Bomb-disposal teams on foot need a robot that one person can carry in a rucksack, send into a building and drive up the stairs. It looks at a suspect object, picks it up or pulls it aside, and comes back. The teams' present robots need a vehicle, so on foot someone walks up to the object instead. We want a small tracked robot with an arm and gripper, and a camera that looks all round, down at the ground nearby and straight up.

It works in rain, mud and dust, tumbles on stairs and is set down hard. The arm must hold its load when power fails, and the robot must stay put on a staircase. Soldiers change batteries by hand, without tools. Accessories clamp to MIL-STD-1913 rail (21.2 mm wide, 5.23 mm slots at 10.01 mm pitch, 3 mm deep). The issued antenna has a 50 ohm TNC plug.

This is a premium product: mass and reliability come before cost. The maker is a small robotics firm with its own machine shop and assembly room. It can call on the usual suppliers of castings, mouldings, sheet work, printing, composites, gears, springs, motors and circuit boards.

| Target | Value |
|---|---|
| Yearly volume | 400 |
| Packed size, with hand-removable items off | at most 500 x 400 x 140 mm |
| Mass with batteries | 11.5 kg |
| Payload at full reach | 2.95 kg |
| Reach, arm's first joint to grip | at least 550 mm |
| Object gripped | up to 50 mm across |
| Stairs | 216 mm rise, 254 mm run; one flight with the payload |
| Speed on the level | at least 1 m/s |
| Camera eye above ground | at least 280 mm |
| Watching, motors at rest | at least 8 h |

## Design

**Stairs against the rucksack**

The stairs and the pack pull in opposite directions, so I start there. A rise of 216 and a run of 254 give a 40.4 degree slope with 333 mm between nosings. A rigid track that fills the 500 mm pack has about 423 mm between its end wheels. It would rest on a single nosing for 2 x 333 - 423 = 243 mm of every 333, rocking each time. I therefore keep the main tracks short, 288 mm from drive axis to lower nose roller, and add a tracked flipper on each side, 266 mm long and turning about the same axis. Trailing, they stretch the base to 554 mm, and the single-nosing stretch drops to 113 mm. Folded forward they lie beside the main tracks. They also lever the nose onto the first step and prop the robot when the arm lifts behind it.

The pieces add up to about 13.2 kg, over the goal, so I size the drives for that. Climbing takes 13.2 x 9.81 x sin 40.4 = 84 N, which is 1.8 N m per track at the 42.4 mm pitch radius. With track losses I estimate 2.3 N m, or 2.9 with the payload.

**Two drives in one hub**

A geared motor in the pod is the obvious choice, but the pod is only 51 mm deep inside. A 32 mm gearmotor is 65.5 mm long, so it would need a right-angle drive and would eat into the battery's space. Instead each rear wheel is its own motor: a bought frameless outrunner, 78 x 30, rated at 2.4 N m. Its toothed can runs on two 40 x 52 x 7 bearings round a fixed tube. The tube's 32.5 mm bore takes the flipper's gearmotor, so two coaxial drives share one hub. At 1700 degrees a second the track runs at 1.26 m/s.

A power-off brake of 3 N m sits beside the rotor. Standing on the stairs with the payload takes 16.2 x 9.81 x sin 40.4 x 0.0424 / 2 = 2.2 N m.

The flipper gearmotor gives 8 N m, with a 12 N m peak. I estimate 6.9 N m to prop the payload at full reach behind, 7.3 to lever the nose up, and 10.9 briefly to do that loaded. A fall could overload the gearhead, so the flipper is clamped between friction faces: 1010 N x 2 faces x 0.3 x 19 mm = 11.5 N m. Above a friction of 0.31 it would pass the gearhead's 12 N m, so each clutch must be set to its measured slip by its spacer's length. 11.5 N m is only 0.6 N m above the loaded lift, so the payload must be drawn in first; how far, without tipping backwards, has to be worked out.

Both sprockets have eight teeth on the same radius, so main and flipper tracks run at one speed. The teeth stand in windows at 33.3 mm pitch, and two aramid bands in each belt carry the pull.

**Where the arm goes**

Laid on the deck, the 64 mm elbow drum would bring the height to 102 + 64 = 166 mm. The limit is 140. The space under the belly is 72 mm high, so the arm goes there. Its base hangs on two pins in a notch at the rear of the chassis and flips over by hand, and a sprung bolt snaps in at either end. A motor for this would be dead weight, since it happens only at packing. If the shoulder's clutch slips at 40 N m, the upright bolt, 52 mm from the hinge, sees 770 N. That is about 32 MPa of shear where its bevel starts to cut into the 5.94 mm diameter.

I leave out a turntable under the arm, because the tracks can turn the robot. The links are 315 and 312 mm. At full reach the payload asks 29 N x 0.627 m = 18.2 N m of the shoulder, and the arm's own weight brings it to about 24.5. The elbow needs about 10.5.

A plain gearhead would need a brake to hold the load without power. I use a 36:1 worm stage ahead of a 100:1 strain wave set: 0.04 N m x 36 x 0.35 x 100 x 0.6 = 30 N m, of which the set may carry 27. The worm's lead angle is only 4.1 degrees, so it locks itself, and it handles just 0.45 N m because it sits on the fast side. The motor's 10,500 rpm becomes 17 degrees a second. The strain wave set's outer ring is also the clutch plate, pressed between two greased linings: 7440 N x 2 x 0.1 x 27 mm = 40 N m. Shoulder and elbow share these inner pieces, and the elbow simply has torque to spare.

The upper arm is a tube of woven carbon and epoxy, 32 mm across with a 2 mm wall. At 24.5 N m its plain section sees 18 MPa. Aluminium fittings are bonded and screwed into it and take the joint shafts on hexagons.

The wrist turns without end through a slip ring. Its gearhead alone might creep under an off-centre load, so a power-off brake sits on the motor's shaft: 0.01 N m x 690 = 6.9 N m, against the 2 N m that the wrist is rated for. The jaw's worm gives 0.26 x 25 x 0.44 = 2.86 N m, or 77 N at the grip, 37 mm from the pivot. The curved finger closes round a 60 mm bar.

**Eyes, power and leads**

The camera stands on a mast clamped to a deck rail, beside the upper arm's swing. Its zoom lens is 357 mm up. Pan is endless, and tilt runs from 45 degrees down to straight up.

Two 21.6 V, 7 Ah packs sit in the pods behind doors with captive thumb screws. Electronics draw up to 1.5 A with the drive and arm circuits switched off, so 14 Ah lasts 9.3 h. Most hub leads run in a groove in the fixed tube, under the bearings, and come back into the pod below a cap. The arm's power and bus go through the hollow joint shafts. Each joint has its driver board close by, which keeps the bundle thin.

**Making 400 a year**

Tray, pods and joint housings are milled 6061. Castings would need machining on most faces anyway, for bearing bores, seal seats and threads, and 400 sets hardly repay a die for each. The price is cutter radii in the pockets and walls mostly 2 to 3 mm thick. Highly loaded fittings are 7075. Rollers, flipper sprockets and idlers are acetal, and the rollers and idlers run on plain steel axles. Most plain plates are laser-cut or routed. Only the tracks get moulds: a belt with these windows, cleats and bands has to be made to shape. Motors, strain wave sets, brakes, bearings and seals are bought.

**Putting it together, and getting back in**

Each hub is built outward on its pod: tube, seal, bearing, stator, can, brake, sprocket. The stator and brake are keyed, so they draw off again for a new seal or bearing. Pods screw to the tray and the main tracks are worked on over the teeth with the nose drawn back. Flippers follow, then the deck, camera and antenna, and last the arm, on four screws.

**Against the brief**

- Packed size: met at about 444 x 349 x 123 mm against 500 x 400 x 140, with mast and antenna unplugged and slid off. The folded gripper then hangs only about 6 mm off the floor, so the robot can't drive over rough ground packed. The flippers' brakes will take part of the 51 mm of width in hand.
- Mass: missed, about 13.2 kg against 11.5. The arm, camera and track motors are the places to save. Lighter direct-drive motors would fall short on the stairs, so I ask the buyer: may it weigh 13.2 kg and what the flippers' brakes add, or may the payload come down for a lighter arm?
- Payload: met on calculation, 24.5 N m needed against 27 at the shoulder and 6.9 against 8 at each flipper; the assumed gear efficiencies are to be tested. Ahead, the upper arm stops 20 degrees above level, so the level full reach is to the rear, propped on the flippers. Stretched out there, even the empty arm brings the weight close to the end of the main tracks' footing, so the controller lets it out to the rear only with the flippers pressed to the floor. Reach: met, 627 mm against 550. Grip: met, 60 mm against 50.
- Stairs: empty, an estimated 2.3 N m against a rating of 2.4 is too thin a margin to call met, so it is to be tested. With the payload: missed until it is worked out how far to draw it in before the nose is levered up. On the flight the track motors then run over their rating, at 28 W of loss each against 18 empty, and the drivers cut back at 110 °C. At 0.45 J/g K, 28 W warms the 540 g stator by about 7 °C a minute. The arm must also lean the right way or the robot tips. The controller therefore sets the shoulder 20 degrees forward with the payload, or 70 without, once the nose is on the first step, holds it to the last, and presses the flippers down whenever the nose rears. One loaded flight is to be tested.
- Speed: met, 1.26 m/s against 1. Eye height, at least 280 mm: met, 357 mm looking level, about 300 mm looking down and 285 mm looking straight up. On a mast 35 mm shorter the last two would be 265 and 250 mm. At the loaded climb's lean the elbow would strike a camera that looks along the deck, so the controller keeps it tilted 45 degrees down there. To let the elbow pass further ahead, the camera ducks another way: it turns to the left and tilts straight up, which lays its head over to the right. Over the ducked camera the elbow passes clear: its screw bosses stay 315 - 40 = 275 mm from the shoulder's axis, and the camera's parts below it reach 242 mm. Camera angles: level all round and straight up are met with the upper arm upright, but looking straight up the head can't pan all round without touching the arm and the antenna. Looking 45 degrees down it touches the antenna too: its top edge reaches (35 + 158) x 0.707 = 136 mm from the pan axis, and the antenna stands 129 mm away. So looking 45 degrees down all round is missed until the antenna gets a place further off.
- Watching: 9.3 h by capacity, with the gripper's camera off too. 8 h takes 12 of the 14 Ah; whether cold or aged packs still give that is to be tested, and if not, they must grow.
- Holding without power: missed for a robot propped on its flippers. Tracks, arm, wrist and jaw hold on calculation, by brakes and worms; the jaw's worm has a lead angle of 4.8 degrees. The worms are to be tested under vibration. The flippers have no brake, so whether their gearheads hold a propped robot is to be tested too. Gear friction is no hold to trust with a suspect object: the flipper motors need power-off brakes on their shafts. Behind them the stowed arm leaves no room, so the pods must move outward by a brake's length, of which the pack allows 25 mm a side, and pods, hubs and leads have to be laid out for that. The model below doesn't have these brakes yet, and they, the drawn-in payload and the antenna's new place hold up its release.
- Rain, mud and tumbles: seals, gaskets and clutches are there for them, all to be tested. Clutch torque follows the friction: at 0.08 the arm slips at 32 N m.
- Rail and antenna plug: met, 21.2 mm wide with 5.23 mm slots, 3 mm deep, at 10.01 mm, and a 50 ohm TNC jack. Tool-free battery change: met, once the flippers are swung clear of the doors. With flat packs a hand pushes them round against the clutch: 11.5 / 0.266 = 43 N at the tip.
- Volume: the processes suit 400 a year. Cost: not costed. Reliability: not shown; tracks, clutches and gears need an endurance run.

One more conflict stays open. When the arm reaches low ahead, the controller must duck the camera as the elbow passes, and the elbow pushes the antenna aside on its spring. The antenna's new place must clear the elbow too.

design.py (build123d, millimetres) builds the pieces and their assembly, and ends with product, the parts list, where each made piece names the folder of its shop programs. Its other words: bodies: what moves as one, the first standing still; joins: how the copies of a body hold; joints: a tree, each at 0 in the pose drawn; stops: copies that meet at the end of a range; couples: gears, screws, belts and cables; rolls: how it runs on the floor; springs: their two ends; cables: drawn only; order: each copy with the way it comes from, and how far; show: about six seconds of the product at work; along: threaded on before the wire is fixed; yearly: how many are made in a year; spec: the ratings, loads, sizes and flows of such a product; drives: what moves each axis; tools: tool points with their payload. Part 1 of 5:

FILE: design.py
"""Packable tracked robot: two hub-driven tracks, two flippers, a four-axis arm on a flip-over base, and a pan and tilt camera."""

import math
from functools import cache

from build123d import *


LEFT, RIGHT, BACK, FORE, DOWN, UP = (-1, 0, 0), (1, 0, 0), (0, -1, 0), (0, 1, 0), (0, 0, -1), (0, 0, 1)
SIDES = (-1, 1)
CUT = Mode.SUBTRACT
PITCH = {2: 0.4, 2.5: 0.45, 3: 0.5, 4: 0.7, 5: 0.8, 6: 1, 6.35: 0.7, 11: 0.9, 12: 1, 16: 1, 24: 1, 26: 1}  # 6.35 is SMA, 1/4-36; 11 is TNC, 7/16-28
CLEAR = {2: 2.4, 2.5: 2.9, 3: 3.4, 4: 4.5, 5: 5.5, 6: 6.6}
LEAD_IN = 0.4
EDGE_BREAK = 0.3  # on the square edges of tray and pods; smaller pieces that a hand meets are tumbled
PIN_FIT = 0.02  # holes for pressed m6 pins are reamed so much under size
HEX_PLAY = 0.08  # milled hexagons are so much under their broached seats, across the flats
FOAM_T, FOAM_GAP = 1.5, 1  # gaskets, free and squeezed
KEY_W, KEY_L, KEY_SUNK = 3, 8, 1.8  # parallel keys, DIN 6885 A
LEAD_GRIP, REAR_LEADS, MOTOR_LEADS = 0.1, ((2, -1.4), (2, 1.4)), ((2.6, -1.3, "motor"), (2, 1.6, "sensors"))  # grommets are so much under size; paired leads as (diameter, offset)


def circle_of(r, count, first=0):
    return [(r * math.cos(a), r * math.sin(a)) for a in (math.radians(first + 360 * k / count) for k in range(count))]


def grid(us, vs):
    return [(u, v) for u in us for v in vs]


FLIPPER_RAISED = {-1: 0, 1: 2}
FOREARM_DROOP = 6

# Tracks; wheels are (along, across, radius) about the drive axis
AXLE_Z = 51
BELT = 2.8
ROTOR_R, ROTOR_TEETH = 41, 8
CLEAT_PITCH = 2 * math.pi * (ROTOR_R + BELT / 2) / ROTOR_TEETH
TRACK_X, TRACK_W, CLEAT_H, TRACK_CLEATS = 110, 50, 7.2, 25
TOOTH_ROW, TOOTH_H, TOOTH_W = 14, 3.5, 5
GUIDE_W, GUIDE_H = 4.5, 3
ROLLER_R = 16
UPPER_ROLLER, LOWER_ROLLER = (304, 25), (288, -25)
MAIN_WHEELS = [(0, 0, ROTOR_R), (*LOWER_ROLLER, ROLLER_R), (*UPPER_ROLLER, ROLLER_R)]
MAIN_PHASE = 27  # from the start of the wrap on the rotor to the first cleat
FLIPPER_X, FLIPPER_W, FLIPPER_CLEAT_H, FLIPPER_CLEATS = 153.5, 25, 7, 22
SPROCKET_R, SPROCKET_TEETH = ROTOR_R, ROTOR_TEETH  # both tracks of a side run at one speed
IDLER_R, IDLER_TEETH, FLIPPER_L = 19.8, 4, 265.6
FLIPPER_WHEELS = [(0, 0, SPROCKET_R), (FLIPPER_L, 0, IDLER_R)]
FLIPPER_TAPER = math.degrees(math.asin((SPROCKET_R - IDLER_R) / FLIPPER_L))
FLIPPER_PHASE = 31
CORD_T, MAIN_CORDS, FLIPPER_CORDS = 0.6, (6, 7.6), (5, 6.6)  # aramid bands on the pitch line, as (width, distance from the middle)

# Chassis
TRAY_HALF, DECK_HALF, TRAY_L = 76, 82, 322
BELLY, TRAY_FLOOR, LEDGE_Z, DECK_Z, DECK_T = 72, 74, 88, 99, 3
DECK_TOP = DECK_Z + DECK_T
NOTCH_HALF, NOTCH_L, WALL = 60, 104, 3
MOUTH_HALF, MOUTH_L = 68, 44  # the shoulder swings through here as the base flips
DECK_SCREWS = grid((-77.5, 77.5), (24, 112, 168, 236, 308)) + grid((-30, 30), (108.5,)) + [(-54, 317), (54, 317)]
POD_SCREWS = grid((71, 170, 222), (79.5,))
BATTERY_PORT, DRIVE_PORT = (136, 79), (86, 79)
BOARD_Y, BOARD_Z, MAIN_BOARD = 152, 80, (104, 64)
MAIN_BOARD_HOLES = grid((-47.5, 47.5), (-27.5, 27.5))
MAIN_PLUGS = {"left battery": (-44, -15.5), "right battery": (44, -15.5), "left pod": (-33, -27.3), "right pod": (33, -27.3), "arm": (12.5, -27), "mast": (28, 0.5),
              "switch": (38, 10), "computer": (22, 26), "radio": (-22, 26), "front": (0, 26), "rear": (47, 19)}
MODULES, MODULE_SIZE, MODULE_EAR = [(-33, 246), (33, 246)], (56, 76, 13), 44
LAMP_X, CAMERA_X, LAMP_W, CAMERA_W, WINDOW_H, WINDOW_DEPTH = -25, 19, 36, 22, 18, 14
FRONT_WINDOW_Z, REAR_WINDOW_Z = 84, 72
BEZEL_SCREWS = [(14.5, 6), (-14.5, -6)]
HOOD_Y, HOOD_SIZE = 281, (72, 62, 11)
HOOD_SCREWS = grid((-31, 31), (0,))
SWITCH_AT = (42, 198)
COAX_AT, MAST_LEAD_AT = (-42, 198), (58, 130)
NOTCH_PORTS = [(50, 91), (50, 80)]

# Rails, MIL-STD-1913
RAIL_W, RAIL_NECK, RAIL_H, RAIL_SLOT, RAIL_PITCH, RAIL_SLOT_DEPTH = 21.2, 15.7, 9.3, 5.23, 10.01, 3
SIDE_RAIL, MID_RAIL, ARM_RAIL = 110, 60, 40
SIDE_RAILS_AT, MID_RAIL_AT, ARM_RAIL_AT = [(-63, 235), (63, 235)], (-15, 150), (54, 8)
ANTENNA_AT, CAMERA_AT = (-63, 266), (18, 166)  # the mast stands clear of the upper arm's swing
CLAMP_Y, CLAMP_HALF, CLAMP_H, CLAMP_PLAY, CLAMP_SCREW_Y = (-31, 18), 16.5, 16, 0.3, -26
CLAMP_HOLES, ANTENNA_SCREWS = grid((-12.5, 12.5), (-15, 15)), grid((0,), (-11, 11))
ANTENNA_FOOT = [(7, 0), (16.5, 0), (16.5, 4), (10, 24), (5.6, 24), (5.6, 21), (7, 21)]
COAX_ANGLE, COAX_Z = -54, 14

# Pods
POD_OUT, POD_Y, POD_HALF, CHEEK_OUT, SEAL_OUT = 130, (51.5, 247), 37, 83, 91
DRIVER_BAY, BATTERY_BAY, BAY_Z, BATTERY_TOP, RIBBON_Y = (54.5, 105.5), (108, 244), (23, 84), 75.4, 180  # the floor lies above the open door
TONGUE_HALF, TONGUE_END, TONGUE_WINDOW = 19.5, 266, (AXLE_Z - 17.5, AXLE_Z + 17.5)
DOOR_HINGE, DOOR_X, DOOR_LUG, DOOR_PIN = (134, 18), (POD_OUT + FOAM_GAP, 133.5), 5, 3
DOOR_LATCHES = grid((58.5, 150, 240), (82,))
CAPTIVE_L, CAPTIVE_THREAD, CAPTIVE_ROOM = 14, 5, 5.5  # a waisted screw floats between the threads of door and pod
SKID_SCREWS, SKID_Y, SKID_T = (59, 156, 253), (52, 264), 4
SKID_POCKET_Z = (BAY_Z[0] - 1.6, BAY_Z[1] + 1.6)
NOSE_BOLTS, JACK_BAR = [(260, 23), (260, -23)], (275.5, 0)
NOSE_SLACK, NOSE_TAKE_UP = 5, 3
DRIVER_BOARD, DRIVER_HOLES, BOARD_T, BOARD_R, VOLTS = (48, 26), [(-20.5, 9.5), (20.5, -9.5)], 1.6, 2, 21.6
DRIVER_PLUGS = {"motor": (-2.4, 0), "sensors": (4.3, 0), "next": (11, 0), "bus": (19.1, 0), "socket": (19.2, 9.8), "hand": (-20.6, -2.5)}
TRACK_PLUGS = {"motor": (0.4, 0), "sensors": (8.5, 1), "brake": (8.5, -8.7), "bus": (18, 3), "next": DRIVER_PLUGS["hand"]}
PLUG_H, SMALL_PLUG_H, BUS_PLUG_H, TALL_PLUG_H = 7.1, 4.4, 5.7, 11.1
POD_BOARD_Y, POD_BOARDS, HUB_PORT = 80, [(25, 63.2), (11, 37.5)], (71, 52)  # flipper and track driver, as (spacer, height)
BRIDGE_AT, HEAT_BLOCK, HEAT_PAD_T, ARM_PAD_T = -11.3, (12, 10), 1, 5
HUB_CAP_X, HUB_CAP_SCREWS = 68, [(-34, 0), (42, -14), (42, 14)]

# Hub, as (radius, distance from the robot's middle)
HUB_SCREWS, GEARHEAD_SCREWS, RING_SCREWS, BELL_SCREW_ANGLES = circle_of(25, 6, 30), circle_of(13, 4, 45), circle_of(24.25, 4, 45), (22.5, 112.5, 202.5, 292.5)
SPROCKET_SCREWS, SPROCKET_SEAT, SPROCKET_END, LEAD_FLOOR, LEAD_HALF, BELL_SINK = circle_of(35.5, 6, 30), 156, 163, 17.3, 5.7, 6
SPROCKET_COUNTERBORE = 5.3  # for the head of ISO 4762 M2.5
SPROCKET_SEAL_R = 31.35  # under size, so that the acetal still grips its shaft seal when hot
HUB_R, CAN_BORE_R, HUB_BEARINGS, STACK_X, END_TURNS, ROTOR_CLIP_X = 20, 39, (87, 133), (98.5, 128.5), 2, (140, 141.75)
ARMATURE_X, MAGNET_X, HUB_KEYS_X, BRAKE_SCREW_X, READER_T, READER_SCREWS = (140.5, 143), (143.2, 153.5), (113.5, 147.5), 149.5, 2.5, circle_of(25.5, 2, 90)
HUB_TUBE = [(16.25, 80), (31.475, 80), (31.475, 86), (21.9, 86), (21.9, HUB_BEARINGS[0]), (19.99, HUB_BEARINGS[0]), (19.99, 154), (16, 154), (16, 141.5), (14.5, 141.5), (14.5, 139.5), (8, 139.5), (8, 136),
            (16.25, 136)]
HUB_TUBE_GROOVES = [(HUB_R, 18.75, ROTOR_CLIP_X[0], ROTOR_CLIP_X[1] + 0.1), (16, 16.85, 151.5, 152.8)]  # DIN 471 40, DIN 472 32
BELL_R = CAN_BORE_R - 0.02
ROTOR_BELL = [(26.01, 86.5), (27.5, 86.5), (27.5, 91.5), (BELL_R, 91.5), (BELL_R, 97), (34, 97), (34, 95.5), (24.25, 95.5), (24.25, 94), (26.01, 94)]
ROTOR_CAN = [(CAN_BORE_R, 90), (ROTOR_R, 90), (ROTOR_R, 94), (ROTOR_R + TOOTH_H, 94), (ROTOR_R + TOOTH_H, 126), (ROTOR_R, 126), (ROTOR_R, 130), (38.8, 130), (38.8, ARMATURE_X[0]), (26.01, ARMATURE_X[0]),
             (26.01, HUB_BEARINGS[1]), (24.25, HUB_BEARINGS[1]), (24.25, 131.5), (34, 131.5), (37, STACK_X[1]), (CAN_BORE_R, STACK_X[1])]
ROTOR_GROOVES = [(ROTOR_R + TOOTH_H, ROTOR_R, 98, 107.5), (ROTOR_R + TOOTH_H, ROTOR_R, 112.5, 122), (38.8, 37.5, 130, 135.5), (38.8, 37.75, 137, 139)]  # under the cords, for the guide lugs, O-ring 75 x 1.5
SPROCKET = [(38.85, 135.5), (SPROCKET_R, 135.5), (SPROCKET_R, FLIPPER_X - 3), (SPROCKET_R + TOOTH_H, FLIPPER_X - 3), (SPROCKET_R + TOOTH_H, FLIPPER_X + 3), (SPROCKET_R, FLIPPER_X + 3), (SPROCKET_R, SPROCKET_END),
            (SPROCKET_SEAL_R, SPROCKET_END), (SPROCKET_SEAL_R, 158), (29.5, 158), (29.5, 156.5), (32, 156.5), (32, ARMATURE_X[1]), (38.85, ARMATURE_X[1])]  # its drum lies under both cords; shaft seal 55 x 63 x 5
GEARHEAD_FACE, GEARHEAD_SHAFT, CLUTCH_DISCS, CLUTCH_LININGS, CLUTCH_END, CLUTCH_D, CLUTCH_FLATS, CLUTCH_SPRING_H = 136, (8, 18, 3), (157, 167.5), (159, 166.5), 169.5, 42, 17, 1.35
FLIPPER_SHAFT, SHAFT_SEAT_X = [(2.5, 140), (11.5, 140), (11.5, 141.5), (10, 141.5), (10, CLUTCH_END), (2.5, CLUTCH_END)], (140, 155)
CLUTCH_SPACER = [(10.1, 151.5), (11.8, 151.5), (11.8, CLUTCH_DISCS[0] - CLUTCH_SPRING_H), (10.1, CLUTCH_DISCS[0] - CLUTCH_SPRING_H)]  # the cap seats on the shaft, so this length sets the clutch
CLUTCH_RING = [(10.03, 160), (26.03, 160), (26.03, 157.5), (27.5, 157.5), (27.5, 163.5), (14.95, 163.5), (14.95, CLUTCH_LININGS[1]), (10.03, CLUTCH_LININGS[1])]
FLIPPER_CAP = [(27.7, 166.8), (32, 166.8), (32, 171.5), (11, 171.5), (11, 174.5), (6.72, 174.5), (3.3, 171.08), (3.3, CLUTCH_END), (27.7, CLUTCH_END)]
CAP_GROOVE = (57.4, 61.6, CLUTCH_LININGS[1], 167.7)  # O-ring 58 x 1.5, on the flipper's plate
BAIL_X, BAIL_D, BAIL_EYE, BAIL_R, BAIL_BEND, BAIL_END = 172.8, 1.6, 2.2, 21, 3, 8

# Flipper
PLATE_T, FRAME_GAP = 3, 20
PLATE_INSET, PLATE_SHORT, IDLER_SLOT = 1.5, 8, (-10, 2)  # with the idler drawn back, the track lifts over the sprocket's teeth and slides off
GUIDE_SPAN, GUIDE_INSET, GUIDE_SCREWS = (45, 235), 6, (56, 104, 165, 226)
IDLER = [(4.05, -9.7), (IDLER_R, -9.7), (IDLER_R, -3), (IDLER_R + 3, -3), (IDLER_R + 3, 3), (IDLER_R, 3), (IDLER_R, 9.7), (4.05, 9.7)]
IDLER_AXLE = [(1.65, -FRAME_GAP / 2), (3.98, -FRAME_GAP / 2), (3.98, FRAME_GAP / 2), (1.65, FRAME_GAP / 2)]
ROLLER, ROLLER_HOLES = [(4.05, -19), (ROLLER_R, -19), (ROLLER_R, 19), (4.05, 19)], circle_of(10, 6)
ROLLER_AXLE = [(0, -TONGUE_HALF), (3.98, -TONGUE_HALF), (3.98, TONGUE_HALF), (0, TONGUE_HALF)]

# Arm base
BASE_HINGE, BASE_X, BASE_Y, BASE_TOP, WINDOW_BACK = (10, 91.5), (-53, 41), (-38, 67), 93, -21
BASE_STOP_Y, BASE_STOP_Z = (68, 76), 89
BASE_RIB = 10  # takes the arm's moment from the hinge to latch and stop
BROW_Z, BROW_END = 83, 64
LATCHES_AT, LATCH_TRAVEL, LATCH_KNOB_X, LATCH_RAMP = [(62, 86), (-33, 88.5)], 4.5, -42, 4.6  # upright and stowed
LATCH_BOLT = [(0, -63.7), (2.97, -63.7), (2.97, -36), (0, -36)]
SPRING_WIRE, SPRING_D, SPRING_L = 0.6, 5.6, 20
FOOT_SCREWS, FOOT_POCKET_Z = grid((-38, -26), (-14, 20)), -28.5

# Arm; a joint's frame has x along its axis, y along the worm and z toward the worm (away from it at the shoulder)
SHOULDER_Z, UPPER_ARM, FOREARM, ARM_X = 128, 315, 312, -36
ELBOW_AHEAD, FOREARM_X, FOREARM_OFFSET = 13, -36.5, 19.5  # the folded forearm lies flat on the upper arm
TUBE_D, TUBE_WALL, TUBE_SPAN = 32, 2, (-15, UPPER_ARM - 11)
LOWER_ROWS, UPPER_ROWS, TUBE_SCREW_ANGLES = (-9, 31), (-17, -48), (60, 120, 240, 300)
WORM_MODULE, WHEEL_TEETH, WORM_D, WHEEL_W, WORM_X, BACKLASH = 0.8, 36, 11.2, 5, -8.5, 0.12
WORM_OFFSET = (WORM_MODULE * WHEEL_TEETH + WORM_D) / 2
WAVE_RATIO, SPLINE_D, SPLINE_X, CUP_X = 100, 60, (-0.5, 4.5), (10, 12)  # strain wave set, size 17, short cup
LINING_T, SHIM_T, JOINT_SPRING_H, KEY_HOLE = 0.5, 0.5, 3.2, 3.8  # the spline is the clutch plate, between two linings that run in grease
CLUTCH_SEAT = SPLINE_X[0] - LINING_T
CUP_SCREWS, WAVE_PINS = circle_of(9.75, 8), circle_of(10.5, 2)
CASE_X, SEAM_X, BRIDGE_X, DRUM_R, BARREL_R, BARREL_END, SWEEP_R, KNUCKLE_R = (-19.5, 15.1), -7, -53, 32, 14, 97, 22.5, 14
MOTOR_SEAT, MOTOR_FACE, MOTOR_L, MOTOR_PORT_Y = 29, 35, 48, 86.5
OVERSWING, ELBOW_OVERSWING = 20, 5  # the shoulder past level, the elbow past straight
HEX, ENCODER_R, SLOT_HALF, LINER_D, LINER_WALL, LINER_X = 13, 11.3, 2.2, 8, 0.5, (-58, -45)
JOINT_SHAFT = [(4.05, -62.2), (6, -62.2), (6, -54), (6.45, -54), (6.45, -52.5), (7.5, -52.5), (7.5, 5), (13, 5), (13, CUP_X[0]), (5.49, CUP_X[0]), (5.49, CUP_X[1]), (4.05, CUP_X[1])]
JOINT_SHAFT_GROOVES = [(6, 5.75, -60.1, -59)]  # DIN 471 12
WHEEL_BLANK = [(7.53, -2.5), (15.2, -2.5), (15.2, 2.5), (13.2, 2.5), (13.2, 8), (7.53, 8)]
WORM = [(0, -14), (3, -14), (3, -9), (3.9, -9), (3.9, -6.5), (6.4, -4), (6.4, 4), (3.9, 6.5), (3.9, 24), (3, 24), (3, MOTOR_SEAT), (0, MOTOR_SEAT)]  # the thread runs out in chamfers, without a fin
WORM_BEARINGS = (-14, 24)
MOTOR_FLANGE = [(5, 0), (11.47, 0), (11.47, MOTOR_FACE - MOTOR_SEAT), (5, MOTOR_FACE - MOTOR_SEAT)]
PRESSURE_X = (SPLINE_X[1] + LINING_T, CASE_X[1] - JOINT_SPRING_H - SHIM_T)
KEY_X, RIM_R, RIM_X = sum(PRESSURE_X) / 2, 28.4, PRESSURE_X[1] + 3  # the rim centres shims and disc spring, with the play of DIN 2093
PRESSURE_RING = [(24, PRESSURE_X[0]), (29.95, PRESSURE_X[0]), (29.95, RIM_X), (RIM_R, RIM_X), (RIM_R, PRESSURE_X[1]), (24, PRESSURE_X[1])]
PLUG = [(0, 0), (12, 0), (12, 5), (0, 5)]
MOTOR_SCREWS, CASE_SCREWS = circle_of(8, 3, 90), grid((-25, 25), (-25, 25))
CHEEK_X, CHEEK_FLOOR, CHEEK_R, CHEEK_PORT, CHEEK_SCREWS, CHEEK_TURN = -66, -59, 27, (0, 26.5), grid((-11, 11), (26.5,)), -49
DOWEL_D, DOWEL_BORE, DOWEL_L, DOWEL_OUT, DOWEL_SEAT = 6, 4.2, 6, 2, 6.02  # hollow dowels round the cheek's screws keep its bearing in line with the case's
CHEEK_COVER_SCREWS, KEEPER_SCREWS, COVER_T, SHEET_T, GEAR_COVER_T = circle_of(24, 1, 20) + circle_of(24, 1, 160) + [(0, -24)], circle_of(13.4, 2), 2, 1.5, 5
GEAR_COVER_BOSS_D, GEAR_COVER_BOSS_H = 50, 3  # keeps the cover flat over the clutch's spring
BOX_X, BOX_Y, BOX_Z, LID_T = 63, (-DRUM_R, DRUM_R), (-21, DRUM_R), 3
BOX_LID_SCREWS = grid((-27.5, 27.5), (-16.5, 27.5))
SOCKET_AT, BOX_PORT, BOX_MOTOR_PORT, BOX_BOARD, RECESS = (31, 4), (49, -10), (32, -6), (58, 0, 2), 0.8
ELBOW_Y, ELBOW_Z, ELBOW_BAY, ELBOW_BOARD, ELBOW_SOCKET_Y = 8.5, (5, 34), (17, 90), (-37, 61, 12), 83
ELBOW_LID_SCREWS = [(-39, 12.5), (-25, 12.5), (-43, 93.5), (-32, 93.5)]
FORE_TUBE_D, FORE_TUBE_WALL, FORE_TUBE_SPAN, FORE_SCREWS = 28, 1.5, (BARREL_END + 4, 181), grid((-12.5, 12.5), (-12, 12))

# Wrist and gripper, along the forearm from the elbow
WRIST_MOTOR_L = 67  # the last 12 are its power-off brake
MOTOR_WALL, NOSE_R, SMALL_ENCODER_R = 3, 4.5, 7.8  # the encoder's ring passes through the slip ring's stator, in the mast too
SLIP_RING_D, SLIP_FEET, SLIP_RING_SCREWS = 25, 3.5, circle_of(10, 2)
WRIST_WALL, WRIST_BEARING = FORE_TUBE_SPAN[1] + MOTOR_WALL, (195.5, 205.5)
WRIST_HOUSING = [(14.1, 158), (16, 158), (16, 209), (14, 209), (14, WRIST_BEARING[0]), (13.1, WRIST_BEARING[0]), (13.1, WRIST_WALL), (5, WRIST_WALL), (5, FORE_TUBE_SPAN[1]), (14.1, FORE_TUBE_SPAN[1])]
WRIST_GROOVES, WRIST_LEADS = [(14, 14.7, WRIST_BEARING[1], 206.8)], (252, 270, 288)  # DIN 472 28
WRIST_PORTS = [circle_of(11.8, 1, angle)[0] for angle in WRIST_LEADS]
PALM_NOSE, SPINDLE_END, PALM_SCREW_Y, SPINDLE_PORTS = (207, 209.5), 216.5, 213.5, circle_of(5.3, 4, 45)[2:]
SPINDLE = [(2.5, 184.5), (NOSE_R, 184.5), (NOSE_R, 193.5), (9.3, 193.5), (9.3, WRIST_BEARING[0]), (7.5, WRIST_BEARING[0]), (7.5, SPINDLE_END), (2.5, SPINDLE_END)]
WRIST_BUSH = [(7.52, WRIST_BEARING[1]), (9.4, WRIST_BEARING[1]), (9.4, PALM_NOSE[0]), (10, PALM_NOSE[0]), (10, SPINDLE_END), (7.52, SPINDLE_END)]  # fills the bore that the jaw's drive goes in by
JAW_MODULE, JAW_TEETH, JAW_WORM_D, JAW_WHEEL_W, JAW_HUB_D, JAW_HEX, BLADE_GAP = 1, 25, 12, 8, 10, 8, 12
JAW_PIVOT, FINGER_ROOT, FINGER_END, PALM_HALF, GRIP_Z, PAD_T = (275, -(JAW_MODULE * JAW_TEETH + JAW_WORM_D) / 2), 295, 356, 14, 3, 1.5
FORK_HALF, FORK_FLOOR, GUARD_T, GUARD_SCREWS = 12, -10, 5.8, grid((16.3, -16.3), (5.2,))
SIGHT_HALF, SIGHT_Y, JAW_SCREW_Y, PALM_PORT_Y = 5.5, (300, 340), 253, 221  # the camera sees the grip through the fixed finger
THRUST_SPAN, JAW_MOTOR_FACE, COLLAR_SCREW = (7, 11.5), -16, -14.5  # an F6-12M at each end of the worm
WORM_SOCKET, WORM_SEAT, WORM_PILOT = (-15, -6), (3.05, 1.02), ((-0.25, 0), (2.5, 11))  # the motor's flatted shaft slides in it, free of thrust
JAW_WORM = [(0, -15), (2.98, -15), (2.98, -7), (4.5, -7), (7, -4.5), (7, 4.5), (4.5, 7), (2.98, 7), (2.98, 15), (0, 15)]  # chamfered to below the root, so that the thread runs out without a fin
THRUST_COLLAR = [(3.025, JAW_MOTOR_FACE), (5.5, JAW_MOTOR_FACE), (5.5, COLLAR_SCREW + 1.5), (8.02, COLLAR_SCREW + 1.5), (8.02, -THRUST_SPAN[1]), (3.025, -THRUST_SPAN[1])]
FINGER_HALF = BLADE_GAP / 2 + PLATE_T
JAW_HUB = [(2.025, -FINGER_HALF), (4.99, -FINGER_HALF), (4.99, FINGER_HALF), (2.025, FINGER_HALF)]
FINGER_PINS = [(68.5, 8.5), (73.5, 16)]
GRIP_CAMERA_SCREWS, GRIP_CAMERA_FOOT, GRIP_PLUG_Y, GRIP_PLUG_TURN = (248, 276), 7, 235, 45  # stowed, the lead stays above the palm's lowest edge

# Camera, about the pan axis; its heights are counted from CAMERA_LIFT above the ground
CAMERA_LIFT = 35  # keeps the lens above 280 at full tilt
FOOT_T, TILT_Z, NECK_Z, HEAD_Z, HEAD_SIZE = 5, 215, 256, 297, (62, 64, 76)
MAST_Z, PAN_MOTOR_Z = DECK_TOP + CLAMP_H + FOOT_T - CAMERA_LIFT, 162
PAN_WALL = PAN_MOTOR_Z + MOTOR_WALL
MAST = [(16, MAST_Z), (22, MAST_Z), (22, 168), (31, 174), (31, 184), (26, 184), (26, 177), (24.25, 177), (24.25, 173.5), (15, 173.5), (15, PAN_WALL), (5, PAN_WALL), (5, PAN_MOTOR_Z), (16, PAN_MOTOR_Z)]
MAST_WAIST, MAST_SEAM = (22, 18.5, MAST_Z + 10, 167), (18.5, 18, 157, 158)
SLIP_HUB_D, SLIP_HUB_L = 12, 8
TURNTABLE = [(3.1, 165.5), (NOSE_R, 165.5), (NOSE_R, 174.5), (21.5, 174.5), (21.5, 177), (20, 177), (20, 184), (SLIP_HUB_D / 2, 184), (SLIP_HUB_D / 2, 175.5), (3.1, 175.5)]
MAST_SCREWS, PAN_RING_SCREWS, TURNTABLE_SCREWS, PAN_PORT = circle_of(19, 4, 45), circle_of(28.3, 2, 60) + circle_of(28.3, 2, 120), circle_of(16.5, 3, 60), (13, 0)
TILT_X, TILT_BOSS, TILT_ARM_X, TILT_BEARING, TILT_MOTOR_X, HEAD_PORT = (-26, 22), 34, (-35, -27), (-23.5, -13.5), -6.5, (8, -15)
MAST_PORT_Z = MAST_Z + 5
TILT_GROOVE = (33.7, 1.3)  # DIN 472 32
TILT_HUB, TILT_SCREW_X = [(SLIP_HUB_D / 2, -33.5), (10, -33.5), (10, TILT_BEARING[1]), (11.5, TILT_BEARING[1]), (11.5, -12.3), (6, -12.3), (6, -9.8), (3.1, -9.8), (3.1, -17), (SLIP_HUB_D / 2, -17)], -30.5
TILT_PLUG = [(0, 0), (13, 0), (13, 4), (0, 4)]
NECK_SCREWS, HEAD_SCREWS, HEAD_FLANGE = grid((-31,), (-8, 8)), grid((-34, 34), (-26, 26)), 37
NECK_COVER_AT, NECK_COVER, NECK_COVER_SCREWS = (-3, 17), (52, 26), grid((-21, 21), (-9.5, 9.5))
FACE_SCREWS, ZOOM_WINDOW = grid((-27, 27), (4, 51, 72)), (38, 4.5)
ZOOM_Z, THERMAL_AT, HEAD_LAMP_AT = 25, (12, 58), (-12, 58)
ZOOM_SCREWS = grid((0,), (-2, 18))


# ---------------------------------------------------------------- features

def square_to(axis, at):
    """The sketch plane across an axis; its coordinates are the other two, in the order x, y, z."""
    return {"x": Plane.YZ.offset(at), "y": Plane.XZ.offset(-at), "z": Plane.XY.offset(at)}[axis]


def spots(axis, at, points):
    return [square_to(axis, at).from_local_coords(p) for p in points]


def facing(way, at, points):
    """Places on the face at that coordinate, with z along way."""
    axis = "xyz"[[abs(c) for c in way].index(1)]
    return [Plane(p, z_dir=way).location for p in spots(axis, at, points)]


def around(r, rows, angles):
    """Places on a cylinder about z, pointing outward."""
    return [Pos(Z=z) * Rot(Z=angle) * Pos(X=r) * Rot(Y=90) for z in rows for angle in angles]


def prism(sketch, axis, start, end, mode=Mode.ADD):
    extrude(square_to(axis, start) * sketch, amount=end - start, dir={"x": RIGHT, "y": FORE, "z": UP}[axis], mode=mode)


def panel(us, vs, r=0):
    with BuildSketch() as outline:
        with Locations((sum(us) / 2, sum(vs) / 2)):
            Rectangle(abs(us[1] - us[0]), abs(vs[1] - vs[0]))
        if r:
            fillet(outline.vertices(), r)
    return outline.sketch


def figure(corners):
    """A polygon through (u, v) or (u, v, corner radius)."""
    points = [c[:2] for c in corners]
    turning = sum(a[0] * b[1] - a[1] * b[0] for a, b in zip(points, points[1:] + points[:1]))
    with BuildSketch() as outline:
        Polygon(*(points if turning > 0 else points[::-1]), align=None)
        for u, v, r in (c for c in corners if len(c) == 3):
            fillet(outline.vertices().sort_by_distance((u, v, 0))[0], r)
    return outline.sketch


def discs(points, d):
    with BuildSketch() as outline:
        with Locations(*points):
            Circle(d / 2)
    return outline.sketch


def mirrored(half):
    return half + [(-c[0], *c[1:]) for c in reversed(half)]


def pad(xs, ys, zs, r=0):
    prism(panel(xs, ys, r), "z", *zs)


def pocket(xs, ys, zs, r=0):
    prism(panel(xs, ys, r), "z", *zs, CUT)


def about(half, middle=0):
    return middle - half, middle + half


def spun(profile):
    with BuildPart() as solid:
        revolve(Plane.XZ * figure(profile), Axis.Z)
    return solid.part


def ring(bore, d, start, end):
    return spun([(bore / 2, start), (d / 2, start), (d / 2, end), (bore / 2, end)])


def eased(profile):
    """A turned profile with a lead-in chamfer on each square outside corner."""
    out = []
    for before, here, after in zip(profile[-1:] + profile, profile, profile[1:] + profile[:1]):
        come, go = Vector(here) - Vector(before), Vector(after) - Vector(here)
        if here[0] and come.cross(go).Z > 0 and abs(come.dot(go)) < 1e-9 and min(come.length, go.length) >= 1:
            out += [tuple(Vector(here) + way.normalized() * LEAD_IN)[:2] for way in (-come, go)]
        else:
            out.append(here)
    return out


def turned(profile, grooves=()):
    add(spun(eased(profile)))
    for mouth, floor, start, end in grooves:
        add(ring(2 * min(mouth, floor), 2 * max(mouth, floor), start, end), mode=CUT)


def bored(places, *steps, lead=0):
    """Stepped holes (diameter, depth) into the faces at those places."""
    profile, top = [(0, 0), (steps[0][0] / 2 + lead, 0)], lead
    for d, depth in steps:
        profile += [(d / 2, -top), (d / 2, -depth)]
        top = depth
    tool = spun(list(dict.fromkeys(profile + [(0, -top)])))
    add([place * tool for place in places], mode=CUT)


def tapped(places, m, depth):
    bored(places, (m, depth), (m - PITCH[m], depth + 2 * PITCH[m]))


def countersunk(places, m, depth):
    bored(places, (CLEAR[m], depth), lead=(2.24 * m - CLEAR[m]) / 2)


def bevel(part, axis, end, size):
    chamfer(part.faces().sort_by(axis)[end].outer_wire().edges(), size)


def d_shape(d, flat):
    with BuildSketch() as outline:
        Circle(d / 2)
        add(panel((-d, flat), about(d)), mode=Mode.INTERSECT)
    return outline.sketch


@cache
def make_key():
    with BuildPart() as key:
        with BuildSketch():
            SlotOverall(KEY_L, KEY_W)
        extrude(amount=KEY_W)
    return key.part


def key_seats(r, *heights):
    """On the -x side of a shaft about z."""
    return [Plane((KEY_SUNK - r, 0, z), x_dir=UP, z_dir=LEFT).location for z in heights]


def keyway(r, zs):
    pocket((KEY_SUNK - r - KEY_W - 0.2, 0), about(KEY_W / 2 + 0.01), zs)


def hexagon(flats):
    return figure(circle_of(flats / math.sqrt(3), 6))


def hex_flats(flats):
    """What is milled off a shaft to fit a broached hexagon."""
    with BuildSketch() as waste:
        Circle(0.7 * flats)
        add(hexagon(flats - HEX_PLAY), mode=CUT)
    return waste.sketch


def wraps(wheels):
    """The angles at which a belt, running counter-clockwise, meets and leaves each wheel."""
    leaves = [math.atan2(b[1] - a[1], b[0] - a[0]) - math.acos((a[2] - b[2]) / math.dist(a[:2], b[:2])) for a, b in zip(wheels, wheels[1:] + wheels[:1])]
    return [(on, on + (off - on) % math.tau) for on, off in zip(leaves[-1:] + leaves, leaves)]


def rim_point(wheel, angle, grow):
    return Vector(wheel[0] + (wheel[2] + grow) * math.cos(angle), wheel[1] + (wheel[2] + grow) * math.sin(angle))


def belt_outline(wheels, grow=0):
    arcs = [[rim_point(wheel, a, grow) for a in (on, (on + off) / 2, off)] for wheel, (on, off) in zip(wheels, wraps(wheels))]
    with BuildSketch() as outline:
        with BuildLine():
            for arc, following in zip(arcs, arcs[1:] + arcs[:1]):
                ThreePointArc(*arc)
                Line(arc[2], following[0])
        make_face()
    return outline.sketch


def belt_places(wheels, count, first):
    """Evenly spaced places on a belt's pitch line, with x pointing outward."""
    runs, turns = [], wraps(wheels)
    for wheel, following, (on, off) in zip(wheels, wheels[1:] + wheels[:1], turns):
        span = rim_point(following, off, BELT / 2) - rim_point(wheel, off, BELT / 2)
        runs += [((wheel[2] + BELT / 2) * (off - on), wheel, on, off - on, Vector()), (span.length, wheel, off, 0, span)]
    length, places = sum(run[0] for run in runs), []
    for k in range(count):
        rest = (first + k * length / count) % length
        for size, wheel, start, turn, span in runs:
            if rest <= size:
                angle = start + turn * rest / size
                places.append(Pos(rim_point(wheel, angle, BELT / 2) + span * (rest / size)) * Rot(Z=math.degrees(angle)))
                break
            rest -= size
    return places


def tooth_angle(wheel, openings):
    """The turn that puts a wheel's first tooth into an opening of its track."""
    reach = min((place.position - Vector(wheel[:2]) for place in openings), key=lambda v: v.length)
    return math.degrees(math.atan2(reach.Y, reach.X))


def between_teeth(r, count):
    with BuildSketch() as wheel:
        Circle(r)
        with PolarLocations(r + 1.5, count):
            Trapezoid(TOOTH_W + 0.6, 6, 76, rotation=-90)
        fillet([v for v in wheel.vertices() if abs(math.hypot(v.X, v.Y) - r) < 0.01], 3.05)
    with BuildSketch() as gaps:
        Circle(r + 6)
        add(wheel.sketch, mode=CUT)
    return gaps.sketch


def half_tooth(module, teeth, r, shift=0):
    """Half the angle that a 20 degree involute tooth spans at a radius."""
    pitch_r, pressure = module * teeth / 2, math.radians(20)
    roll = math.acos(min(pitch_r * math.cos(pressure) / r, 1))
    return (math.pi * module / 2 + 2 * shift * math.tan(pressure) - BACKLASH) / (2 * pitch_r) + math.tan(pressure) - pressure - math.tan(roll) + roll


def throated_gap(module, teeth, width, worm_d):
    """The gap between two teeth that wrap a single-start right-hand worm."""
    pitch_r = module * teeth / 2
    with BuildPart() as gap:
        for z in (k * (width / 2 + 0.2) / 3 for k in range(-3, 4)):
            shift = math.hypot(worm_d / 2, z) - worm_d / 2
            root_r, tip_r = pitch_r - 1.25 * module + shift, pitch_r + 1.35 * module + shift
            radii = [root_r + (tip_r - root_r) * k / 5 for k in range(6)]
            flanks = [[rim_point((0, 0, r), hand * (math.pi / teeth - half_tooth(module, teeth, r, shift)), 0) for r in radii] for hand in SIDES]
            with BuildSketch(Plane.XY.offset(z).rotated((0, 0, math.degrees(z * module / worm_d / pitch_r)))):
                with BuildLine():
                    for end in (0, -1):
                        Spline(*flanks[end])
                        Line(flanks[0][end], flanks[1][end])
                make_face()
        loft()
    return gap.part


def helical_teeth(module, teeth, width, worm_d):  # without a throat
    """Involute teeth at 20 degrees, slanted to the lead of a single-start right-hand worm."""
    pitch_r = module * teeth / 2
    root_r, tip_r = pitch_r - 1.25 * module, pitch_r + module
    start_r = max(pitch_r * math.cos(math.radians(20)), root_r)

    def flank(r, hand, tooth):
        return rim_point((0, 0, r), math.tau * tooth / teeth + hand * half_tooth(module, teeth, r), 0)

    radii = [start_r + (tip_r - start_r) * k / 4 for k in range(5)]
    with BuildSketch() as outline:
        with BuildLine():
            for tooth in range(teeth):
                for hand in SIDES:
                    Spline(*[flank(r, hand, tooth) for r in radii])
                    Line(flank(root_r, hand, tooth), flank(start_r, hand, tooth))
                Line(flank(tip_r, -1, tooth), flank(tip_r, 1, tooth))
                Line(flank(root_r, 1, tooth), flank(root_r, -1, tooth + 1))
        make_face()
    twist = math.degrees(width * module / worm_d / pitch_r)
    section = Pos(Z=-width / 2) * Rot(Z=-twist / 2) * outline.face()
    return Solid.extrude_linear_with_rotation(section, (0, 0, -width / 2), (0, 0, width), twist)


def worm_thread(module, pitch_d, turns):
    lead, slope = math.pi * module, math.tan(math.radians(20))
    section = [(pitch_d / 2 + rise, hand * (lead / 4 + rise * slope)) for rise, hand in ((-1.25 * module, -1), (1.2 * module, -1), (1.2 * module, 1), (-1.25 * module, 1))]
    groove = Solid.sweep(Plane.XZ * figure(section).face(), Wire([Edge.make_helix(lead, lead, pitch_d / 2)]), is_frenet=True)
    for k in range(-turns, turns):
        add(Pos(Z=k * lead) * groove, mode=CUT)


# ---------------------------------------------------------------- chassis

def deck_outline(half):
    return figure(mirrored([(NOTCH_HALF, NOTCH_L, 4.5), (NOTCH_HALF, MOUTH_L, 1), (MOUTH_HALF, MOUTH_L, 4.2), (MOUTH_HALF, 0, 2), (half, 0, 2), (half, TRAY_L, 6)]))


def stowed(y, z):
    """Where a point of the arm base lies once the base is flipped."""
    return 2 * BASE_HINGE[0] - y, 2 * BASE_HINGE[1] - z


def tray_opening(grow=0):
    side, prong, rear, front, r = TRAY_HALF - WALL + grow, NOTCH_HALF + WALL - grow, NOTCH_L + WALL - grow, TRAY_L - 9 + grow, 4.2 + min(grow, 0)
    return figure(mirrored([(38 - grow, rear + 6, 1), (38 - grow, rear, r), (prong, rear, 3), (prong, 77 - grow, r), (side, 77 - grow, r), (side, front, r), (48 - grow, front, r), (48 - grow, front - 8, 2)]))


def window_pockets(face, inward, z):
    """Seats for a lamp and a drive camera, each with a hole for its lead."""
    for x, width in ((LAMP_X, LAMP_W), (CAMERA_X, CAMERA_W)):
        prism(panel(about(width / 2, inward * x), about(WINDOW_H / 2, z), 3.5), "y", *sorted((face, face + inward * WINDOW_DEPTH)), CUT)
        bored(facing((0, -inward, 0), face + inward * WINDOW_DEPTH, [(inward * math.copysign(16, x), z)]), (5.5, 4))


@cache
def make_chassis_tray():
    with BuildPart() as tray:
        prism(deck_outline(TRAY_HALF), "z", BELLY, LEDGE_Z)
        prism(deck_outline(DECK_HALF), "z", LEDGE_Z, DECK_Z)
        prism(tray_opening(), "z", TRAY_FLOOR, DECK_Z, CUT)
        prism(tray_opening(2), "z", DECK_Z - FOAM_GAP, DECK_Z, CUT)  # the gasket lies inside the screws, and the deck lands on metal
        for s in SIDES:  # bosses for the pod screws, and the ledge thinned between its screws
            for y, _ in POD_SCREWS[1:]:
                prism(figure([(s * x, y + dy, *r) for dy, x, *r in mirrored([(12, 74), (12, 73), (5, 73, 4.2), (5, 65, 2)])]), "z", TRAY_FLOOR, 85)
            for ys in ((2, 18), (60, 106), (118, 162), (174, 230), (242, 302)):
                pocket(sorted((s * TRAY_HALF, s * (DECK_HALF + 6))), ys, (LEDGE_Z, DECK_Z - WALL), 4.2)
        posts = [(x, y + BOARD_Y) for x, y in MAIN_BOARD_HOLES] + [(x, y + s * MODULE_EAR) for x, y in MODULES for s in SIDES]
        pocket(about(25), about(6, NOTCH_L), (BELLY, DECK_Z - WALL), 4.2)  # the rear wall is thinned between its screws
        prism(discs(posts, 7), "z", TRAY_FLOOR, BOARD_Z)
        tapped(facing(UP, BOARD_Z, posts), 3, 5.2)
        rear, front = BASE_STOP_Y
        stop = [(-61, rear - 0.5), (-NOTCH_HALF, rear - 0.5), (-NOTCH_HALF, rear + 4, 4.2), (-53.5, rear + 4, 1), (-53.5, front + 4, 1), (-NOTCH_HALF, front + 4, 4.2), (-NOTCH_HALF, front + 9), (-61, front + 9)]
        prism(figure(stop), "z", BASE_STOP_Z - 8, BASE_STOP_Z)  # the upright base lands here
        box_y, box_z = stowed(BOX_Y[0], SHOULDER_Z + BOX_Z[0])
        pocket((NOTCH_HALF - 10, MOUTH_HALF), (MOUTH_L - 12, box_y + 2), (BELLY, box_z), 4.2)  # the stowed shoulder box lands here
        tapped(facing(UP, DECK_Z, DECK_SCREWS), 3, 8)
        window_pockets(TRAY_L, -1, FRONT_WINDOW_Z)
        tapped(facing(FORE, TRAY_L, [(-CAMERA_X - u, FRONT_WINDOW_Z + v) for u, v in BEZEL_SCREWS]), 2.5, 5.2)
        for s in SIDES:
            tapped(facing((s, 0, 0), s * TRAY_HALF, POD_SCREWS), 4, 8.2)
            bored(facing((s, 0, 0), s * TRAY_HALF, [BATTERY_PORT, DRIVE_PORT]), (9, WALL + 0.5))
            bored(facing((s, 0, 0), s * TRAY_HALF, [BASE_HINGE]), (6 - PIN_FIT, TRAY_HALF - MOUTH_HALF))
        bored(facing(LEFT, -DECK_HALF, LATCHES_AT[:1]), (8, DECK_HALF - TRAY_HALF + 0.5), (6.1, DECK_HALF - NOTCH_HALF))
        bored(facing(LEFT, -DECK_HALF, [stowed(*LATCHES_AT[1])]), (6.1, DECK_HALF - NOTCH_HALF))
        bored(facing(BACK, NOTCH_L, NOTCH_PORTS), (8, WALL + 0.5))
    return tray.part


def rail_screws(length, at=(0, 0)):
    slots = round(length / RAIL_PITCH) - 1
    return [(at[0], at[1] + s * (slots - 1) / 2 * RAIL_PITCH) for s in SIDES]


DECK_RAIL_SCREWS = [p for at in SIDE_RAILS_AT for p in rail_screws(SIDE_RAIL, at)] + rail_screws(MID_RAIL, MID_RAIL_AT)


@cache
def make_deck():
    with BuildPart() as deck:
        prism(deck_outline(DECK_HALF), "z", 0, DECK_T)
        bevel(deck, Axis.Z, -1, 0.8)
        for s in SIDES:  # bays between ribs, ahead of the mast's rail
            for xs, ys in (((1.5, 32), (188, 207)), ((1.5, 53), (210, 240)), ((1.5, 53), (243, 273)), ((7, 25), (276, 300)), ((37, 53), (276, 300))):
                pocket([s * x for x in xs], ys, (0, DECK_T / 2), 4.2)
        countersunk(facing(UP, DECK_T, DECK_SCREWS), 3, DECK_T)
        bored(facing(UP, DECK_T, DECK_RAIL_SCREWS + [(x, y + HOOD_Y) for x, y in HOOD_SCREWS]), (CLEAR[3], DECK_T))
        bored(facing(UP, DECK_T, [(0, HOOD_Y)]), (8, DECK_T))
        for at, d in ((SWITCH_AT, 12), (COAX_AT, 6.5), (MAST_LEAD_AT, 16.2)):
            bored(facing(UP, DECK_T, [at]), (d, DECK_T))
    return deck.part


@cache
def make_deck_gasket():
    with BuildPart() as gasket:
        prism(tray_opening(1.9), "z", 0, FOAM_T)
        prism(tray_opening(-1.5), "z", 0, FOAM_T, CUT)
    return gasket.part


@cache
def make_camera_bezel():
    with BuildPart() as bezel:
        prism(belt_outline([wheel for at in BEZEL_SCREWS for wheel in ((0, 0, 11), (*at, 3))]), "z", 0, SHEET_T)
        bored(facing(UP, SHEET_T, [(0, 0)]), (18, SHEET_T))
        bored(facing(UP, SHEET_T, BEZEL_SCREWS), (CLEAR[2.5], SHEET_T))
    return bezel.part


@cache
def make_hood():
    width, length, height = HOOD_SIZE
    with BuildPart() as hood:
        with BuildSketch() as plan:
            Rectangle(width, length)
            chamfer(plan.vertices(), 7)
        extrude(amount=height)
        bevel(hood, Axis.Z, -1, 1.5)
        pocket(about(width / 2 - 10), about(length / 2 - 3), (0, height - 2.5), 5)
        countersunk(facing(UP, height, HOOD_SCREWS), 3, height)
    return hood.part


def rail_section(play=0):
    flank = (RAIL_W - RAIL_NECK) / 2
    return mirrored([(RAIL_NECK / 2 + play, 0), (RAIL_NECK / 2 + play, 3.3), (RAIL_W / 2 + play, 3.3 + flank), (RAIL_W / 2 + play, RAIL_H - flank), (RAIL_NECK / 2 + play, RAIL_H)])


def rail(length):
    with BuildPart() as bar:
        prism(figure(rail_section()), "y", *about(length / 2))
        with BuildSketch(Plane.XY.offset(RAIL_H)):
            with GridLocations(0, RAIL_PITCH, 1, round(length / RAIL_PITCH) - 1):
                Rectangle(RAIL_W + 2, RAIL_SLOT)
        extrude(amount=-RAIL_SLOT_DEPTH, mode=CUT)
        bored(facing(UP, RAIL_H, rail_screws(length)), (6.5, RAIL_H - 3), (CLEAR[3], RAIL_H))
    return bar.part


@cache
def make_side_rail():
    return rail(SIDE_RAIL)


@cache
def make_middle_rail():
    return rail(MID_RAIL)


@cache
def make_shoulder_rail():
    return rail(ARM_RAIL)


def clamp_section():
    """The thumb screw stands in a slot of the rail as its lug, and draws both jaws up against the rail's lower flanks."""
    _, neck, flank, shoulder, top = rail_section()[:5]
    play = CLAMP_PLAY
    jaws = mirrored([(neck[0] + play, 1), (neck[0] + play, neck[1] + play), (flank[0] + play, flank[1] + play), (shoulder[0] + play, shoulder[1] + play), (top[0] + play, top[1] + play)])
    return [(-CLAMP_HALF + 3, 1), (-CLAMP_HALF, 4), (-CLAMP_HALF, CLAMP_H), (CLAMP_HALF, CLAMP_H), (CLAMP_HALF, 4), (CLAMP_HALF - 3, 1), *jaws]


@cache
def make_rail_clamp():
    with BuildPart() as clamp:
        prism(figure(clamp_section()), "y", *CLAMP_Y)
        tapped(facing(UP, CLAMP_H, CLAMP_HOLES), 3, 6)
        bored(facing(UP, CLAMP_H, [(0, CLAMP_SCREW_Y)]), (5, 7))
        countersunk(facing(DOWN, RAIL_H + CLAMP_PLAY, ANTENNA_SCREWS), 4, 7)
    return clamp.part


COAX_ENTRY = Rot(Z=COAX_ANGLE) * Pos(15, 0, COAX_Z) * Rot(Y=90)


@cache
def make_antenna_foot():
    with BuildPart() as foot:
        turned(ANTENNA_FOOT)  # hollow for a TNC bulkhead jack
        tapped(facing(DOWN, 0, ANTENNA_SCREWS), 4, 7)
        bored([COAX_ENTRY], (5.5, 10))
    return foot.part

# ---------------------------------------------------------------- pods and tracks

def bay_outline(ys):
    """A bay's opening, which passes under the door latches."""
    low, high, r = *BAY_Z, 6.2
    (rear, _), (y, _), (front, _) = DOOR_LATCHES
    top = [(ys[1], high, r), (rear + 4.5, high, r), (rear + 4.5, 77.5), (ys[0], 77.5, r)]
    if ys == BATTERY_BAY:
        top = [(ys[1], 77.5, r), (front - 4.5, 77.5), (front - 4.5, high, r), (y + 4.5, high, r), (y + 4.5, 77.5), (y - 4.5, 77.5), (y - 4.5, high, r), (ys[0], high, r)]
    return figure([(ys[0], low, r), (ys[1], low, r), *top])


def on_axle(points):
    return [(y, z + AXLE_Z) for y, z in points]


def pod(side):
    heights, floor = about(POD_HALF, AXLE_Z), TRAY_HALF + WALL
    with BuildPart() as body:
        pad((TRAY_HALF, POD_OUT), POD_Y, heights)
        with BuildSketch(Plane.YZ.offset(TRAY_HALF)):
            add(discs([(0, AXLE_Z)], 2 * POD_HALF))
            add(panel((0, POD_Y[0]), heights))
        extrude(amount=CHEEK_OUT - TRAY_HALF)
        prism(discs([(0, AXLE_Z)], 67), "x", CHEEK_OUT, SEAL_OUT)
        for s in SIDES:
            prism(panel((29, POD_Y[0] - 2), about(7.5, AXLE_Z + s * 26.5), 6.2), "x", floor - 1, CHEEK_OUT, CUT)
        pad(about(TONGUE_HALF, TRACK_X), (POD_Y[1], TONGUE_END), heights)
        prism(panel((POD_Y[1] + 0.5, TONGUE_END - 4), TONGUE_WINDOW, 6.2), "x", TRACK_X - TONGUE_HALF + 2, POD_OUT, CUT)
        for y in (POD_Y[0], POD_Y[1] - DOOR_LUG):
            pad((POD_OUT, DOOR_HINGE[0] + 3), (y, y + DOOR_LUG), (heights[0], DOOR_HINGE[1] + 3))
        for bay in (DRIVER_BAY, BATTERY_BAY):
            prism(bay_outline(bay), "x", floor, POD_OUT + 10, CUT)
        prism(panel((BATTERY_BAY[0] + 6, BATTERY_BAY[1] - 6), (26, 70), 10.2), "x", floor - 1, floor, CUT)
        pad((POD_OUT, DOOR_X[0]), POD_Y, (heights[1] - 1.5, heights[1]))  # the door lands here with its gasket squeezed
        posts = [(POD_BOARD_Y + dy, z + side * dz) for _, z in POD_BOARDS for dy, dz in DRIVER_HOLES]
        countersunk(facing(LEFT, TRAY_HALF, posts), 2.5, WALL)
        bored(facing(RIGHT, SEAL_OUT, [(0, AXLE_Z)]), (63, 11), (34, 15), lead=LEAD_IN)  # shaft seal 55 x 63 x 5
        prism(panel((10, 27), about(7, AXLE_Z), 4.2), "x", TRAY_HALF, CHEEK_OUT, CUT)
        countersunk(facing(LEFT, TRAY_HALF, on_axle(HUB_SCREWS)), 4, 4)
        tapped(facing(LEFT, TRAY_HALF, on_axle(HUB_CAP_SCREWS)), 3, 8.2)
        bored(facing(LEFT, TRAY_HALF, POD_SCREWS), (CLEAR[4], WALL))
        bored(facing(LEFT, TRAY_HALF, [BATTERY_PORT, DRIVE_PORT]), (13.2, 1.15), (9, WALL))  # O-ring 10 x 1.5
        bored(facing(LEFT, TRAY_HALF, [HUB_PORT]), (12.5, WALL))
        bored(facing(RIGHT, POD_OUT, DOOR_LATCHES), (4.8, CAPTIVE_ROOM), (4, 12), (3.3, 13.4))
        for s in SIDES:
            tapped(facing((s, 0, 0), TRACK_X + s * TONGUE_HALF, on_axle(NOSE_BOLTS)), 5, 10)
            tapped(facing((0, 0, s), AXLE_Z + s * POD_HALF, grid((TRACK_X,), SKID_SCREWS)), 3, 5.5)
        for rear, front in zip(SKID_SCREWS, SKID_SCREWS[1:]):  # under the skids
            for zs in zip(heights, SKID_POCKET_Z):
                pocket(about(16.5, TRACK_X), (rear + 4, front - 4), sorted(zs), 6.2)
        pocket((TRAY_HALF - 10, TRACK_X - TONGUE_HALF), (DRIVER_BAY[0], TONGUE_END), (heights[0], SKID_POCKET_Z[0]), 6.2)  # a rebate beside the lower skid
        pocket((floor, TRACK_X - TONGUE_HALF), (DRIVER_BAY[0], TONGUE_END), (SKID_POCKET_Z[1], heights[1]), 5.2)  # a gutter beside the upper one, open ahead
        for zs in zip(heights, TONGUE_WINDOW):  # between the nose bolts
            pocket(about(6.5, TRACK_X), (SKID_SCREWS[-1] + 6, TONGUE_END + 10), sorted(zs), 5.2)
        bored(facing(BACK, POD_Y[0], [DOOR_HINGE]) + facing(FORE, POD_Y[1], [DOOR_HINGE]), (DOOR_PIN - PIN_FIT, DOOR_LUG))
        if side < 0:
            mirror(about=Plane.YZ, mode=Mode.REPLACE)
    return body.part


@cache
def make_left_pod():
    return pod(-1)


@cache
def make_right_pod():
    return pod(1)


def door_outline(under=0.5):
    (rear, front), step, top = POD_Y, DOOR_HINGE[1] + 5.5, AXLE_Z + POD_HALF - under
    inset = DOOR_LUG + 0.3
    return [(rear + inset, DOOR_HINGE[1]), (front - inset, DOOR_HINGE[1]), (front - inset, step, 2.1), (front, step), (front, top, 3), (rear, top, 3), (rear, step), (rear + inset, step, 2.1)]


def door(side):
    x, z = DOOR_HINGE
    ends = POD_Y[0] + DOOR_LUG + 0.3, POD_Y[1] - DOOR_LUG - 0.3
    with BuildPart() as leaf:
        prism(figure(door_outline()), "x", *DOOR_X)
        knuckle = [(x - 3, z - 0.7), (x, z - 3.7), (x + 3, z - 3.7), (x + 3, z + 2.8), (x - 3, z + 2.8)]  # its heel stops the open door
        prism(figure(knuckle), "y", *ends)
        bored(facing(BACK, ends[0], [DOOR_HINGE]) + facing(FORE, ends[1], [DOOR_HINGE]), (DOOR_PIN + 0.1, 7))
        bored(facing(RIGHT, DOOR_X[1], DOOR_LATCHES), (4, 3))
        if side < 0:
            mirror(about=Plane.YZ, mode=Mode.REPLACE)
    return leaf.part


@cache
def make_left_door():
    return door(-1)


@cache
def make_right_door():
    return door(1)


@cache
def make_door_gasket():
    with BuildPart() as gasket:
        prism(figure(door_outline(1.7)), "z", *about(FOAM_T / 2))
        bored(facing(UP, FOAM_T / 2, DOOR_LATCHES), (CLEAR[4], FOAM_T))
    return gasket.part


@cache
def make_heat_block():  # leads the track driver's heat into the pod wall
    with BuildPart() as block:
        pad(about(HEAT_BLOCK[0] / 2), about(HEAT_BLOCK[0] / 2), (0, HEAT_BLOCK[1]))
    return block.part


@cache
def make_skid():
    with BuildPart() as skid:
        pad(about(19), SKID_Y, (0, SKID_T), 4)
        bevel(skid, Axis.Z, -1, 1)
        countersunk(facing(UP, SKID_T, grid((0,), SKID_SCREWS)), 3, SKID_T)
    return skid.part


@cache
def make_nose_plate():
    rollers = [(*LOWER_ROLLER, 11.5), (*UPPER_ROLLER, 11.5), *[(POD_Y[1] + NOSE_SLACK + 3, z, 3) for z in (33.5, -33.5)]]
    with BuildPart() as plate:
        with BuildSketch():
            add(belt_outline(rollers))
            add(figure([(281.5, -16, 3), (293, -16, 3), (303, 16, 3), (281.5, 16, 3)]), mode=CUT)
            with Locations(*[(y + (NOSE_SLACK - NOSE_TAKE_UP) / 2, z) for y, z in NOSE_BOLTS]):
                SlotCenterToCenter(NOSE_SLACK + NOSE_TAKE_UP, CLEAR[5], mode=CUT)
            add(discs([UPPER_ROLLER, LOWER_ROLLER, JACK_BAR], CLEAR[4]), mode=CUT)
        extrude(amount=PLATE_T / 2, both=True)
    return plate.part


@cache
def make_nose_roller():
    with BuildPart() as roller:
        turned(ROLLER)
        bored(facing(UP, 19, ROLLER_HOLES), (7.5, 38))
    return roller.part


@cache
def make_nose_axle():
    with BuildPart() as axle:
        turned(ROLLER_AXLE)
        for s in SIDES:
            tapped(facing((0, 0, s), s * TONGUE_HALF, [(0, 0)]), 4, 9)
    return axle.part


@cache
def make_jack_bar():
    with BuildPart() as bar:
        add(make_nose_axle())
        bored(facing(RIGHT, 4, [(0, 0)]), (4, 8))
    return bar.part


def cleat(width, height, crown):
    top = BELT / 2 + height
    with BuildPart() as bar:
        prism(figure([(0.4, -3), (top, -1.7), (top, 1.7), (0.4, 3)]), "z", *about(width / 2))
        for s in SIDES if crown else ():
            prism(figure([(top, s * (width / 2 - 8)), (top, s * width / 2), (top - crown, s * width / 2)]), "y", -4, 4, CUT)
    return bar.part


def cord_rest(width):
    """The mould's ribs, which carry the cords, leave a groove across the belt at each opening."""
    with BuildPart() as rib:
        pad((-BELT, -CORD_T / 4), about(0.6), about(width / 2))
    return rib.part


def opening(length, width, across=0):
    with BuildPart() as hole:
        prism(panel(about(length / 2), about(width / 2, across), 1.2), "x", -4, 2)
    return hole.part


MAIN_OPENINGS = belt_places(MAIN_WHEELS, TRACK_CLEATS, MAIN_PHASE + CLEAT_PITCH / 2)
FLIPPER_OPENINGS = belt_places(FLIPPER_WHEELS, FLIPPER_CLEATS, FLIPPER_PHASE + CLEAT_PITCH / 2)


def guide_lugs():
    with BuildPart() as lugs:
        for s in SIDES:
            prism(figure([(-0.4, -3.5), (-0.4, 3.5), (-BELT / 2 - GUIDE_H, 2), (-BELT / 2 - GUIDE_H, -2)]), "z", *about(GUIDE_W / 2, s * (TRACK_W - GUIDE_W) / 2))
    return lugs.part
